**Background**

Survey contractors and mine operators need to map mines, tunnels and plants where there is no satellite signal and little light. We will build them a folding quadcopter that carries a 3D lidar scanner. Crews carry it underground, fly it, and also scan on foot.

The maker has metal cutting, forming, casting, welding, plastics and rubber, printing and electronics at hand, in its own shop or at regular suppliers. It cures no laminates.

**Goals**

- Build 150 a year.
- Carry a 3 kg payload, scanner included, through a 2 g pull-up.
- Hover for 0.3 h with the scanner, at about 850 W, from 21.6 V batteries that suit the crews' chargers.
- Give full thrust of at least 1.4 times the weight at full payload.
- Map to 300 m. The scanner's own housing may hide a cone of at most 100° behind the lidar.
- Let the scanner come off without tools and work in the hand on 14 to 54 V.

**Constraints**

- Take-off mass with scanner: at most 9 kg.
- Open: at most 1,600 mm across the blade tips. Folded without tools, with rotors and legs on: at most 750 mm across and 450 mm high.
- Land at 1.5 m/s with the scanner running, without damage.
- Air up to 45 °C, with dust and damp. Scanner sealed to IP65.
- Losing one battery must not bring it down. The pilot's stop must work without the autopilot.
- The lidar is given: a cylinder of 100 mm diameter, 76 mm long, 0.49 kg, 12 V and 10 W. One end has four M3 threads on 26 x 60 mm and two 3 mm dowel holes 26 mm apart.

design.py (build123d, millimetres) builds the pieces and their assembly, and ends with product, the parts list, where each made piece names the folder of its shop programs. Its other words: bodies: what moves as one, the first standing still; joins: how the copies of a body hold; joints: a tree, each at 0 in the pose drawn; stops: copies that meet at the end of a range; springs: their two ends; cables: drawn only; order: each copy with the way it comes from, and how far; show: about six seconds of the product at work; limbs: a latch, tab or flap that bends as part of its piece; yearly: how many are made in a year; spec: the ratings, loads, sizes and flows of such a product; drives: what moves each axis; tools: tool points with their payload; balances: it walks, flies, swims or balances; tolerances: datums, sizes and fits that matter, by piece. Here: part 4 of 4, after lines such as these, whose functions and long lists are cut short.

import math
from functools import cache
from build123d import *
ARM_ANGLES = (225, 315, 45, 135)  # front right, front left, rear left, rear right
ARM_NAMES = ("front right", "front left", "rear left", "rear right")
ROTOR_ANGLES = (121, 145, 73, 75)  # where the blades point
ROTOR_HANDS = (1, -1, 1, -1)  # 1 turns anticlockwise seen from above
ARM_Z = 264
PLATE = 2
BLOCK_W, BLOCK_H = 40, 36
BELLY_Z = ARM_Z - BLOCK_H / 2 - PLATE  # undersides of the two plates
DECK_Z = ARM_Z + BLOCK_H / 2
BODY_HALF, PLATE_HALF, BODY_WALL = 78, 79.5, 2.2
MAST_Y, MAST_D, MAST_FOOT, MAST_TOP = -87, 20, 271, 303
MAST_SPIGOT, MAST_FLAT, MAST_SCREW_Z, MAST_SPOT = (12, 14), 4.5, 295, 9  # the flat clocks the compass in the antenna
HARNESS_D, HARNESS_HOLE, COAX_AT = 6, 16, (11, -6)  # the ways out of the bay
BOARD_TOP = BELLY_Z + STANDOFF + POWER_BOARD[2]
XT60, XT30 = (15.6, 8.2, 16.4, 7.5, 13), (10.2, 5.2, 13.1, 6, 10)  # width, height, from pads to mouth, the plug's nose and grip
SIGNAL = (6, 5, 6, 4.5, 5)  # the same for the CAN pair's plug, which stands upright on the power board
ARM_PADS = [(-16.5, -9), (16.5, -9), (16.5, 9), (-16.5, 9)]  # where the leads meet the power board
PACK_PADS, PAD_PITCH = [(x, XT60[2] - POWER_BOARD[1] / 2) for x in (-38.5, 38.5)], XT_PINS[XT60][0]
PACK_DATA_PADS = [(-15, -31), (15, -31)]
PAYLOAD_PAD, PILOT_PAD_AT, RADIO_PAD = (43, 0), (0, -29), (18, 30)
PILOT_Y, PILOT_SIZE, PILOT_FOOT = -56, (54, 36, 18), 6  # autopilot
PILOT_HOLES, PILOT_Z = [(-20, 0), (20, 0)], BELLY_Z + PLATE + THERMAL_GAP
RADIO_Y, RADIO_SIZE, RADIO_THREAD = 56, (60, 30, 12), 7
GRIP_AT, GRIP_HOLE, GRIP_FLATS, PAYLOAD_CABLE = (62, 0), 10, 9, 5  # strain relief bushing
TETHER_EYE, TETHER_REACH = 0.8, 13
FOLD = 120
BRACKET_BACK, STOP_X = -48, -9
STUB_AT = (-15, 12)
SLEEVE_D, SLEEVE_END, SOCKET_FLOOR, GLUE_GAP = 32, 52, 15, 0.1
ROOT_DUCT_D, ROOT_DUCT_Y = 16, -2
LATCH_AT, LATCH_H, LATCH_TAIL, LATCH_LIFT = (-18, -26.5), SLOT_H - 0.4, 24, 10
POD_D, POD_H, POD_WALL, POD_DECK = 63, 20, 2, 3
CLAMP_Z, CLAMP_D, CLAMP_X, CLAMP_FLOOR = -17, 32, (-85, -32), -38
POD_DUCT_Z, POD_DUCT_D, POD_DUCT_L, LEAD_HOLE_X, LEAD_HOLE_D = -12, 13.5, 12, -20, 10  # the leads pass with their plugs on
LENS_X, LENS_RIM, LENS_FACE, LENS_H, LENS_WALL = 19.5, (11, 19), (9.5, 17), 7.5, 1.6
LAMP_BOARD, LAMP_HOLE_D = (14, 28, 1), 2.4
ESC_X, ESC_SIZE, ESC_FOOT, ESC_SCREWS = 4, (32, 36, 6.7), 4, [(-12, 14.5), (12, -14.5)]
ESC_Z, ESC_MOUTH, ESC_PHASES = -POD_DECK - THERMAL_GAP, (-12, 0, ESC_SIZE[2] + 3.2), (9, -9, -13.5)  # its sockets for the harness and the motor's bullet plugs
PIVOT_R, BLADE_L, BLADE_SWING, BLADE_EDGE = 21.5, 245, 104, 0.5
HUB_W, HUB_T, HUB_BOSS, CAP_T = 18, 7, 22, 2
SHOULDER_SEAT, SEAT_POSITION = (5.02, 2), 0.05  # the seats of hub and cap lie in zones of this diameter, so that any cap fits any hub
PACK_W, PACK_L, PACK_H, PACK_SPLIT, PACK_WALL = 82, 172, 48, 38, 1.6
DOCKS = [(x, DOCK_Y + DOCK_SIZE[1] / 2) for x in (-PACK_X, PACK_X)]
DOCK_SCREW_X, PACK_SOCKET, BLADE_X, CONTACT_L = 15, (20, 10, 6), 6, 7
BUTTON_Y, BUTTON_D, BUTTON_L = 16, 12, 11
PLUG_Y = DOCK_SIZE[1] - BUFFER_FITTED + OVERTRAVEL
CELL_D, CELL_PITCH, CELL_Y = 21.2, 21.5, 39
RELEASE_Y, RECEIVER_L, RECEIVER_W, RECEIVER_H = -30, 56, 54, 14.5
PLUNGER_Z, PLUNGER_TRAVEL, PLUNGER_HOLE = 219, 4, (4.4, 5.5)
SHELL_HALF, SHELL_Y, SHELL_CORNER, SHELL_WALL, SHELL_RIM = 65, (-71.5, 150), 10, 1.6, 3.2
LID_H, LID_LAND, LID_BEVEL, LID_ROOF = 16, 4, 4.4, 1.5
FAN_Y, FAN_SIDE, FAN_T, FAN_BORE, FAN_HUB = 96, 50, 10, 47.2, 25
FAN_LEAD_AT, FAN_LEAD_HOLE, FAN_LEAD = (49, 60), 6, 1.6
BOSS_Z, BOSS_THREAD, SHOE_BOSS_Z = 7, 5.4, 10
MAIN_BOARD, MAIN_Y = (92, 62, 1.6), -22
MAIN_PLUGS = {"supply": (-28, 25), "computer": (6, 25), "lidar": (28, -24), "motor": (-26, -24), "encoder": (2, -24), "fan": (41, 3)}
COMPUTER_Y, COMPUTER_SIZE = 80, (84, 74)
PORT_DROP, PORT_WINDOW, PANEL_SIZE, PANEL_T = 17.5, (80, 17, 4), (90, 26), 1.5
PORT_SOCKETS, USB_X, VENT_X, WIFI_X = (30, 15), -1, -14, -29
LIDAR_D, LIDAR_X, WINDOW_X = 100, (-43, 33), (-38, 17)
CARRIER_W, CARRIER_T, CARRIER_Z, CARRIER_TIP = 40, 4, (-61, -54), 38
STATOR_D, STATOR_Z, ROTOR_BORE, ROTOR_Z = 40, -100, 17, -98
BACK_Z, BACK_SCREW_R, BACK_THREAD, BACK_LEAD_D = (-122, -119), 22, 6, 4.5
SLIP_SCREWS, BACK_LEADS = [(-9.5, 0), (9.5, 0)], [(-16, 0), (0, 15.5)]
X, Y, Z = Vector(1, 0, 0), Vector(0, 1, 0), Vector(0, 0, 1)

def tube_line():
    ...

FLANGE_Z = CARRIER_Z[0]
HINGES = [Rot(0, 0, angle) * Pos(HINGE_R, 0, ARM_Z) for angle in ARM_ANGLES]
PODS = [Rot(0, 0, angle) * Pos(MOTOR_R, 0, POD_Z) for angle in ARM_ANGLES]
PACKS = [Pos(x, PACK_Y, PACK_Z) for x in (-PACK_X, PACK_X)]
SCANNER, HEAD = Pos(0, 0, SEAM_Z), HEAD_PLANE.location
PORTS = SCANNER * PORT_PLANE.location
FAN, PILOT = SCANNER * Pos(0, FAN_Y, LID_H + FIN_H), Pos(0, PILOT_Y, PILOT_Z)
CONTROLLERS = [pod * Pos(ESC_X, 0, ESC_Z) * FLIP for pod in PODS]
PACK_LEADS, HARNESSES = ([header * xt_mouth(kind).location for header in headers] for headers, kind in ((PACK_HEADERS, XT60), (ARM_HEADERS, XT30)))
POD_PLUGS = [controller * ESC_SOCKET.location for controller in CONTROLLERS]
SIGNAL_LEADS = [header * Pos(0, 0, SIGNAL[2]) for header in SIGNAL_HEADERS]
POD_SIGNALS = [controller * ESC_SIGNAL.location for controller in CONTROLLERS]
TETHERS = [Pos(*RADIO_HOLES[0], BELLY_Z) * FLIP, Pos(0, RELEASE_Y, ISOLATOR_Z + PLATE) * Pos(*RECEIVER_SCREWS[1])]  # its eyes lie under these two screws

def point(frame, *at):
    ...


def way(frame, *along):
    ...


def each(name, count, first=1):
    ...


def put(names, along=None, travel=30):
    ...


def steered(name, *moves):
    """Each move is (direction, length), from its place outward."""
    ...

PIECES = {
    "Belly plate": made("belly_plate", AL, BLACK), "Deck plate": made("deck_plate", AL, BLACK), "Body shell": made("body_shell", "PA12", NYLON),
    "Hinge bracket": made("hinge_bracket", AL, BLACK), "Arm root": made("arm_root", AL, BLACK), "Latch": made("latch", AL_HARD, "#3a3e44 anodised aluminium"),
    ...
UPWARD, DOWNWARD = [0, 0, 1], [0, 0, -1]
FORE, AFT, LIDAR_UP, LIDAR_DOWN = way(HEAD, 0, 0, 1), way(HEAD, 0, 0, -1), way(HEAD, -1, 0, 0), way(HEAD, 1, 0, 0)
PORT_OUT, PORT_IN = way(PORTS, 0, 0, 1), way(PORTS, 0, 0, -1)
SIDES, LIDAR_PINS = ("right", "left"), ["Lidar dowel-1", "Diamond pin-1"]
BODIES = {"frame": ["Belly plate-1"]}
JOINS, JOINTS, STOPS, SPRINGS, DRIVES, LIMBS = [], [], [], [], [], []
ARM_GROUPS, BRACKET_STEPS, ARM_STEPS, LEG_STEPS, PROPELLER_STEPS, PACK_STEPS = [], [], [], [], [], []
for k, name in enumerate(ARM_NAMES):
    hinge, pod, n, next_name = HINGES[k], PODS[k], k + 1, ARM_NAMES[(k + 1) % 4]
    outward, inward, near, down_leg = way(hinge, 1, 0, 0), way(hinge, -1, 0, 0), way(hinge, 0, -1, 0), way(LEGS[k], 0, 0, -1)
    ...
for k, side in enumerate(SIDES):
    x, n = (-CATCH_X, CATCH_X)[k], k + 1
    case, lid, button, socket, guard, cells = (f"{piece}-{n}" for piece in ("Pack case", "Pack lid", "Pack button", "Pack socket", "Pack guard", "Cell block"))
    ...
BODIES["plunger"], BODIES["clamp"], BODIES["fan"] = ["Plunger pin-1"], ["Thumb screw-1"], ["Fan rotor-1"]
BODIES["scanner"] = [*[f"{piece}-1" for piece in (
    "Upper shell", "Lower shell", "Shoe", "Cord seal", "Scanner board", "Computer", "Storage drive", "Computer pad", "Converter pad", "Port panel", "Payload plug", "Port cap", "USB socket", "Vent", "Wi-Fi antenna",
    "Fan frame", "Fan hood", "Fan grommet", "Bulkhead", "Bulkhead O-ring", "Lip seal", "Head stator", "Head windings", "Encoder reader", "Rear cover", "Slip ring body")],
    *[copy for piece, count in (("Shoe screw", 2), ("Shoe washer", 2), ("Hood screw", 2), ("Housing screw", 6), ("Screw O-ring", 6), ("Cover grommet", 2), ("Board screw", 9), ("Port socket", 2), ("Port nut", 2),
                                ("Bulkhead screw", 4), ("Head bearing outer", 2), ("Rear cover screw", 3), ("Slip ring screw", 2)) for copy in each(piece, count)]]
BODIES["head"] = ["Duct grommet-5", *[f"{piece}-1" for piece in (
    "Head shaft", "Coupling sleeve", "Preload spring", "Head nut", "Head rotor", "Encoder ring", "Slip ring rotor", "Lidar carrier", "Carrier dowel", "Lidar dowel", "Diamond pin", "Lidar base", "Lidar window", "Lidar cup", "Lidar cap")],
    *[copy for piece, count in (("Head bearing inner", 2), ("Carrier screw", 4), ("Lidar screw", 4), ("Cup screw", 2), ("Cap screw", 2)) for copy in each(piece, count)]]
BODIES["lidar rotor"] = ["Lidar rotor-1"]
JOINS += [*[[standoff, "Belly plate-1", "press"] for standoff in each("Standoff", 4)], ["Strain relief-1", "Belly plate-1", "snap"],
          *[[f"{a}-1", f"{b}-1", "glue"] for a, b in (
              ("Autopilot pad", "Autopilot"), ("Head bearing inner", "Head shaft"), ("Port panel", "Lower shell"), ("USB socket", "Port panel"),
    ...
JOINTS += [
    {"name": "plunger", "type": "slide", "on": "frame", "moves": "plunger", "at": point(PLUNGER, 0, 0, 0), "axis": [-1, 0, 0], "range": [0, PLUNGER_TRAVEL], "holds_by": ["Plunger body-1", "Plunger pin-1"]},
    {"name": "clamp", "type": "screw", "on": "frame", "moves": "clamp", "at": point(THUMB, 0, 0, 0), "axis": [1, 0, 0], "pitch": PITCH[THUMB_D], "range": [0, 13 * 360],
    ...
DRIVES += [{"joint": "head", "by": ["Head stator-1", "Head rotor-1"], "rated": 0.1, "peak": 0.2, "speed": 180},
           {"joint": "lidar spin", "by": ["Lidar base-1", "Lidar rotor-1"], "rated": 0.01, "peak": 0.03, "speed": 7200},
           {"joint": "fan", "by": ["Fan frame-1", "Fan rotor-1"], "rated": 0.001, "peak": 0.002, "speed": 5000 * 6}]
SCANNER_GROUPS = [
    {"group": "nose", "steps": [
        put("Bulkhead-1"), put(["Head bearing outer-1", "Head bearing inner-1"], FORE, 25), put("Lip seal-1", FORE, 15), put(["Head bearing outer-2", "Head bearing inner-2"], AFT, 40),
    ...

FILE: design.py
ORDER = [
    put("Belly plate-1"), put(each("Standoff", 4), DOWNWARD, 12), put("Strain relief-1", DOWNWARD, 15), *BRACKET_STEPS,
    {"group": "autopilot", "steps": [put("Autopilot-1"), put("Autopilot pad-1", DOWNWARD, 10)]}, put("@autopilot", UPWARD, 45), put(each("Autopilot screw", 2), DOWNWARD, 15),
    {"group": "isolator", "steps": [put("Isolator plate-1"), put("Receiver-1", DOWNWARD, 10), put("Tether eye-2", UPWARD, 10), put(each("Receiver screw", 4), UPWARD, 15), put(each("Damper", 4), UPWARD, 10),
                                    put(each("Damper screw", 4, 5), DOWNWARD, 25), put(["Plunger body-1", "Plunger pin-1"], [-1, 0, 0], 35)]},
    put("@isolator", DOWNWARD, 45), put(each("Damper screw", 4), UPWARD, 45), put("Radio-1", UPWARD, 45), put("Tether eye-1", DOWNWARD, 10), put(each("Radio screw", 2), DOWNWARD, 15),
    {"group": "power board", "steps": [put("Power board-1"), put(each("Pack header", 2) + each("Arm header", 4) + each("Signal header", 4), UPWARD, 15)]}, put("@power board", UPWARD, 45),
    put(each("Power board screw", 4), UPWARD, 45), put("Body shell-1", UPWARD, 45), put(each("Shell screw", 4, 7), DOWNWARD, 45), put("USB cap-1", [0, -1, 0], 15),
    *ARM_GROUPS, *ARM_STEPS, put(each("Radio antenna", 2), DOWNWARD, 15),
    {"group": "deck", "steps": [put("Deck plate-1"), put(each("Pack plug", 2), UPWARD, 20), put(each("Plug screw", 4), DOWNWARD, 10)]},
    put("@deck", UPWARD, 30), put(each("Deck screw", 8) + each("Shell screw", 6), UPWARD, 35),
    *[steered(plug, ([0, -1, 0], 8), (UPWARD, 10), ([0, 1, 0], 16), (UPWARD, 30)) for plug in each("Pack lead plug", 2)],  # the deck's windows are still open
    put("Satellite antenna-1", UPWARD, 20), put("Mast screw-1", [1, 0, 0], 15),
    put("Pack dock-1", UPWARD, 90), put("Pack tray-1", UPWARD, 30), put(each("Tray screw", 4), UPWARD, 35), put("Pack buffer-1", UPWARD, 25), *LEG_STEPS,
    {"group": "rear cover", "steps": [put("Rear cover-1"), put("Encoder reader-1", FORE, 10), put(each("Cover grommet", 2), AFT, 10)]}, *SCANNER_GROUPS,
    {**put("@scanner", [0, 1, 0], 330), "aside": {"Plunger pin-1": [-PLUNGER_TRAVEL, 0, 0]}},
    put("Thumb screw-1", [1, 0, 0], 20), put(["Payload plug-1", "Port cap-1"], PORT_OUT, 20), *PACK_STEPS, *PROPELLER_STEPS]


def cable(d, *stations, finish="black rubber"):
    """Each station is (body, frame, point, direction)."""
    return {"d": d, "finish": finish, "through": [[body, point(frame, *at), way(frame, *along)] for body, frame, at, along in stations]}


def slack_turn(k, step):
    """The harness lies in three loose turns in its tube: 57 to spare, and a folding arm draws 45. A step is a quarter turn."""
    start, radius, lead = 40, 8.5, 66
    at, along = (ask(start + step * lead / 4, position_mode=PositionMode.LENGTH) for ask in (tube_line().position_at, tube_line().tangent_at))
    out = Y.rotate(Axis((0, 0, 0), along), 90 * step)
    return f"{ARM_NAMES[k]} arm", HINGES[k] * Pos(SOCKET_FLOOR, 0), at + out * radius, along * lead + along.cross(out) * 2 * math.pi * radius


# Rails
#   21.6 V, 40 A in hover and 120 A at most: two packs, each through the switch on its protection board, its socket, the aircraft's plug and 10 AWG leads to an ideal diode on the power board,
#     so that neither charges the other. One alone carries a landing. A pack is dead until it is home and its own button is pressed. Each has its own wake line, so that neither can switch the other off.
#   21.6 V, 30 A: power board to each motor controller by the arm's harness (two 16 AWG cores and a CAN pair); three 16 AWG phase leads go on to the motor, and 5 V to the lamp board.
#   5 V, 5 A: the power board's converter to the autopilot (2 A), the radio (0.8 A) and, through the autopilot, the satellite receiver and its compass, which stands 75 above the pack leads: 1 uT in hover.
#   Stop: the pilot's stop switch works the radio's own output, which holds both wake lines low, each through its own diode on the power board; both packs then open, whatever the autopilot does.
#   Three CAN buses leave the autopilot: one to the motor controllers, one to the packs' gauges (charge, current, temperature), and one to the payload.
#   21.6 V, 3 A, fused at 5 A, with the payload's bus: power board to the scanner's port socket. That and the battery socket each have their own pins and blocking diode on the scanner board, which takes 14 to 54 V.
#   12 V, 5 A: the scanner board's converter to the computer (3.3 A), the fan (0.1 A), the head motor's driver (0.5 A; 2.5 A a phase at most) and, through the slip ring, the lidar (0.8 A). The encoder has 5 V from the same board.
# No joint has a brake, and the rotors have no encoders.
HERE, PILOT_TOP, RADIO_TOP = Location(), PILOT_Z + PILOT_SIZE[2], BELLY_Z + PLATE + RADIO_SIZE[2]
MAIN = SCANNER * Pos(0, MAIN_Y, BOSS_Z - MAIN_BOARD[2])
EAST, WEST, NORTH, SOUTH, RISE, FALL = (1, 0, 0), (-1, 0, 0), (0, 1, 0), (0, -1, 0), (0, 0, 1), (0, 0, -1)
CABLES = []
for k, name in enumerate(ARM_NAMES):
    arm, hinge, pod, (sx, sy) = f"{name} arm", HINGES[k], PODS[k], (math.copysign(1, v) for v in ARM_PADS[k])
    CABLES += [
        cable(HARNESS_D, ("frame", HARNESSES[k], (0, 0.6, XT30[4]), RISE), ("frame", HERE, (58 * sx, 27.5 * sy, ARM_Z - 5), (0, sy, 0.2)), ("frame", HERE, (58 * sx, 50 * sy, ARM_Z), (0, sy, 0)),
              ("frame", hinge, (BRACKET_BACK - BODY_WALL, 0, 0), EAST), (arm, hinge, (STOP_X, ROOT_DUCT_Y, 0), EAST), (arm, hinge, (SOCKET_FLOOR, ROOT_DUCT_Y, 0), EAST),
              *[slack_turn(k, step) for step in range(13)], (arm, pod, (CLAMP_FLOOR, 0, POD_DUCT_Z), EAST), (arm, POD_PLUGS[k], (0, 0, XT30[4]), FALL)),
        cable(1.6, ("frame", SIGNAL_LEADS[k], (0, 0, SIGNAL[4]), RISE), ("frame", HERE, (30 * sx, 25 * sy, BOARD_TOP + 20), (sx, sy, 0)),
              ("frame", HERE, (55 * sx, 50 * sy, ARM_Z), (0, sy, 0))),  # the CAN pair, where it has left the harness's jacket
        cable(1.6, (arm, POD_SIGNALS[k], (0, 0, SIGNAL[4]), RISE), (arm, pod, (-27, 3, POD_DUCT_Z - 1), WEST)),
        *[cable(2.4, (arm, CONTROLLERS[k], (-ESC_SIZE[0] / 2 - 1, start, ESC_SIZE[2] / 2), WEST), (arm, pod, (LEAD_HOLE_X + x, -0.55 * start, -8.5), (0, start, 0)),
                (arm, pod, (LEAD_HOLE_X + x, y, -POD_DECK), RISE), (arm, pod, (LEAD_HOLE_X + x, y, 7), RISE)) for start, (x, y) in zip(ESC_PHASES, ((0.7, -1.2), (0.7, 1.2), (-1.4, 0)))],
        *[cable(0.9, (arm, CONTROLLERS[k], (4, -y, ESC_SIZE[2]), RISE), (arm, pod, (LENS_X - 4.5, y, LAMP_BOARD[2] - POD_H + 0.6), (1, 0, -0.4)), finish=finish)
          for y, finish in ((-0.5, "red plastic"), (0.5, "black rubber"))]]
for k, side in enumerate(SIDES):
    pack, (x, y), lead, out = f"{side} pack", DOCKS[k], PACK_LEADS[k], math.copysign(1, DOCKS[k][0])
    CABLES += [cable(4, ("frame", lead, (pole * PAD_PITCH / 2, 0, XT60[4]), RISE), ("frame", HERE, (PACK_PADS[k][0] + pole * PAD_PITCH / 2 + out, y + 0.5, DECK_Z - 11), (0.2 * out, 0, 1)),
                     ("frame", HERE, (x + 4 * pole, y, DECK_Z + PLATE), RISE), finish=finish) for pole, finish in ((-1, "red plastic"), (1, "black rubber"))]
    CABLES += [cable(2, ("frame", HERE, (*PACK_DATA_PADS[k], BOARD_TOP), RISE), ("frame", HERE, (25 * out, -38, DECK_Z - 9), (out, -0.6, 0)), ("frame", HERE, (x, y + 3, DECK_Z + PLATE), RISE)),
               *[cable(4, (pack, PACKS[k], (x, PLUG_Y + PACK_SOCKET[1], PACK_WALL + 3), NORTH), (pack, PACKS[k], (x, CELL_Y - 17.5, PACK_WALL + 3), NORTH)) for x in (-BLADE_X, BLADE_X)],
               *[cable(4, (pack, PACKS[k], (x, CELL_Y - 17, 13), NORTH), (pack, PACKS[k], (x, CELL_Y - 11, 13), NORTH)) for x in (-32, 32)],
               cable(1.5, (pack, PACKS[k], (0, BUTTON_Y, PACK_H - BUTTON_L), FALL), (pack, PACKS[k], (0, CELL_Y - 17.5, PACK_H - BUTTON_L - 7), NORTH))]
CABLES += [
    cable(3, ("frame", HERE, (*PILOT_PAD_AT, BOARD_TOP), RISE), ("frame", HERE, (*PILOT_PAD_AT, PILOT_TOP + 2), RISE), ("frame", HERE, (0, PILOT_PAD_AT[1] - 10, PILOT_TOP + 12), SOUTH),
          ("frame", HERE, (0, PILOT_PAD_AT[1] - 20, PILOT_TOP), FALL)),
    cable(2, ("frame", HERE, (9, PILOT_Y + 10, PILOT_TOP), RISE), ("frame", HERE, (9, PILOT_Y + 22, DECK_Z - 6), NORTH), ("frame", HERE, (9, RADIO_Y - 18, DECK_Z - 6), NORTH), ("frame", HERE, (9, RADIO_Y, RADIO_TOP), FALL)),
    cable(2, ("frame", HERE, (*RADIO_PAD, BOARD_TOP), RISE), ("frame", HERE, (RADIO_PAD[0], RADIO_PAD[1] + 10, BOARD_TOP + 16), NORTH), ("frame", HERE, (RADIO_PAD[0], RADIO_PAD[1] + 20, RADIO_TOP), FALL)),
    cable(2, ("frame", HERE, (0, MAST_Y, MAST_TOP - MAST_SPIGOT[1]), FALL), ("frame", HERE, (0, MAST_Y, MAST_FOOT + 12), FALL), ("frame", HERE, (0, MAST_Y + 6, MAST_FOOT + 6), NORTH),
          ("frame", HERE, (0, -BODY_HALF + 6, MAST_FOOT + 6), NORTH), ("frame", HERE, (0, PILOT_Y - 5, PILOT_TOP), FALL)),
    *[cable(1.2, ("frame", HERE, (side * RADIO_SIZE[0] / 2, RADIO_Y, BELLY_Z + 10), (side, 0, 0)), ("frame", hinge, (BRACKET_BACK - 8, *COAX_AT), EAST), ("frame", hinge, (BRACKET_BACK, *COAX_AT), EAST),
            ("frame", hinge, (STUB_AT[0] - 6, *COAX_AT), EAST), ("frame", hinge, (*STUB_AT, 7 - BLOCK_H / 2 - PLATE), FALL)) for side, hinge in zip((1, -1), HINGES[2:])],
    cable(2.5, ("frame", HERE, (*PAYLOAD_PAD, BOARD_TOP), RISE), ("frame", HERE, (*PAYLOAD_PAD, BOARD_TOP + 13), RISE), ("frame", HERE, ((PAYLOAD_PAD[0] + GRIP_AT[0]) / 2, 0, BOARD_TOP + 22.5), EAST),
          ("frame", HERE, (*GRIP_AT, BOARD_TOP + 13), FALL), ("frame", HERE, (*GRIP_AT, BELLY_Z + 8), FALL)),  # the payload cable's cores, without their jacket
    cable(PAYLOAD_CABLE, ("frame", HERE, (*GRIP_AT, BELLY_Z + 8), FALL), ("frame", HERE, (*GRIP_AT, BELLY_Z - 6), FALL), ("frame", HERE, (GRIP_AT[0], 17, BELLY_Z - 23), NORTH),
          ("scanner", SCANNER, (50, SHELL_Y[1], 30), (-0.3, 1, -0.2)), ("scanner", PORTS, (PORT_SOCKETS[0], -22, 46), NORTH), ("scanner", PORTS, (PORT_SOCKETS[0], 0, PANEL_T + 22), FALL)),
    cable(1.5, ("frame", TETHERS[0], (0, TETHER_REACH, 1.6), NORTH), ("frame", HERE, (-12, 23, BELLY_Z - 8), (0, -1, -0.3)), ("frame", TETHERS[1], (0, TETHER_REACH, 1.6), SOUTH), finish="stainless steel"),  # safety tether
    *[cable(2.5, ("scanner", PORTS, (x, 0, PANEL_T - 12), FALL), ("scanner", SCANNER, (x, 60, -16), SOUTH), ("scanner", MAIN, (MAIN_PLUGS["supply"][0] + 4 * j, MAIN_PLUGS["supply"][1], 0), RISE))
      for j, x in enumerate(PORT_SOCKETS)],  # the second socket takes a battery when the scanner is carried by hand, and has no bus pins
    cable(FAN_LEAD, ("scanner", FAN, (FAN_SIDE / 2, 0, FAN_T / 2), EAST), ("scanner", FAN, (FAN_SIDE / 2 + 8, 0, FAN_T / 2), EAST), ("scanner", SCANNER, (FAN_LEAD_AT[0], FAN_LEAD_AT[1] + 12, LID_H + 11), SOUTH),
          ("scanner", SCANNER, (*FAN_LEAD_AT, LID_H + 2), FALL), ("scanner", SCANNER, (*FAN_LEAD_AT, 0), FALL), ("scanner", SCANNER, (45, 25, -16), SOUTH), ("scanner", MAIN, (*MAIN_PLUGS["fan"], 0), RISE)),
    cable(2, ("scanner", PORTS, (USB_X, 0, PANEL_T - 10), FALL), ("scanner", SCANNER, (USB_X, COMPUTER_Y + 28, BOSS_Z - 1.6), RISE)),
    cable(1.2, ("scanner", PORTS, (WIFI_X, 0, -PANEL_T - 0.8), FALL), ("scanner", SCANNER, (WIFI_X - 4, COMPUTER_Y + 28, BOSS_Z - 1.6), RISE)),
    cable(3, ("scanner", MAIN, (*MAIN_PLUGS["computer"], 0), FALL), ("scanner", SCANNER, (0, 27, -16), NORTH), ("scanner", SCANNER, (0, COMPUTER_Y - 29, BOSS_Z - 7.6), RISE)),
    cable(2.5, ("scanner", HEAD, (*BACK_LEADS[0], STATOR_Z - 11.6), FALL), ("scanner", HEAD, (*BACK_LEADS[0], BACK_Z[0] - 2), FALL), ("scanner", SCANNER, (-20, -17, -36), (0, -0.3, 1)), ("scanner", MAIN, (*MAIN_PLUGS["motor"], 0), RISE)),
    cable(2, ("scanner", HEAD, (*BACK_LEADS[1], BACK_Z[1] + 1), FALL), ("scanner", HEAD, (*BACK_LEADS[1], BACK_Z[0] - 2), FALL), ("scanner", SCANNER, (1, -22, -26), (0, -0.5, 1)), ("scanner", MAIN, (*MAIN_PLUGS["encoder"], 0), RISE)),
    cable(2.5, ("scanner", HEAD, (0, 0, BACK_Z[0] - 19), FALL), ("scanner", SCANNER, (10, 2, -33), (0.5, -0.3, 1)), ("scanner", MAIN, (*MAIN_PLUGS["lidar"], 0), RISE)),
    cable(2.5, ("head", HEAD, (0, 0, BACK_Z[0] + 11), RISE), ("head", HEAD, (-1, 0, FLANGE_Z - 2), RISE), ("head", HEAD, (9, 0, CARRIER_Z[1] + 2), EAST), ("head", HEAD, (24, 0, -LIDAR_D / 2 - 1.2), EAST)),
]

PAYLOAD_KG, FULL_THRUST = 3, 36
LOADS = [{"on": "Receiver-1", "newtons": round(2 * PAYLOAD_KG * 9.81), "way": DOWNWARD},  # in a pull-up of 2 g
         {"on": "Motor mount-1", "newtons": FULL_THRUST, "way": UPWARD, "at": point(PODS[0], 0, 0, 0)}]  # all four arms are alike
TOLERANCES = {name: {"general": "ISO 2768-mK", "datums": [[HUB_BOSS / 2 + 1, 0, 0], register], "features": [{"at": [x, 0, z], "d": SHOULDER_SEAT[0], "position": SEAT_POSITION} for x in (-PIVOT_R, PIVOT_R)]}
              for name, register, z in (("Hub", [0, 0, HUB_T / 2], HUB_T - SHOULDER_SEAT[1] / 2), ("Hub cap", [-PIVOT_R, 0, CAP_T / 2], CAP_T / 2))}
AT_WORK = {**{f"{name} rotor": 2520 + (arm + 90 - blades) * hand % 360 for name, arm, blades, hand in zip(ARM_NAMES, ARM_ANGLES, ROTOR_ANGLES, ROTOR_HANDS)}, "head": 720, "lidar spin": 3600, "fan": 3600}
BLADES_BACK = {f"{name} blade {j}": swing for name in ARM_NAMES for j, swing in ((1, 80), (2, -80))}
LATCHES, FOLDS = [f"{name} latch" for name in ARM_NAMES], [f"{name} fold" for name in ARM_NAMES]
product = {
    "name": "Folding quadcopter with rotating lidar scanner",
    "yearly": 150,
    "pieces": PIECES, "bodies": BODIES, "joins": JOINS, "joints": JOINTS, "stops": STOPS, "springs": SPRINGS, "limbs": LIMBS, "drives": DRIVES, "cables": CABLES, "order": ORDER,
    "tools": [{"on": "Receiver-1", "at": [0, RELEASE_Y, PLUNGER_Z], "payload_kg": PAYLOAD_KG}],  # the scanner is part of this load
    "balances": True, "tolerances": TOLERANCES,
    "show": [{"light": True, "seconds": 0.5}, {"move": AT_WORK, "seconds": 4, "steady": True}, {"move": {**BLADES_BACK, **dict.fromkeys(LATCHES, LATCH_LIFT)}, "seconds": 0.7},
             {"move": dict.fromkeys(FOLDS, FOLD), "seconds": 1}, {"move": dict.fromkeys(FOLDS, 0), "seconds": 1}, {"move": dict.fromkeys([*BLADES_BACK, *LATCHES], 0), "seconds": 0.6}],
    "spec": {"grams": 7300, "volts": 21.6, "watts": 850, "run_hours": 0.3, "loads": LOADS},  # in hover; the mass is an estimate, summed from the main parts
}
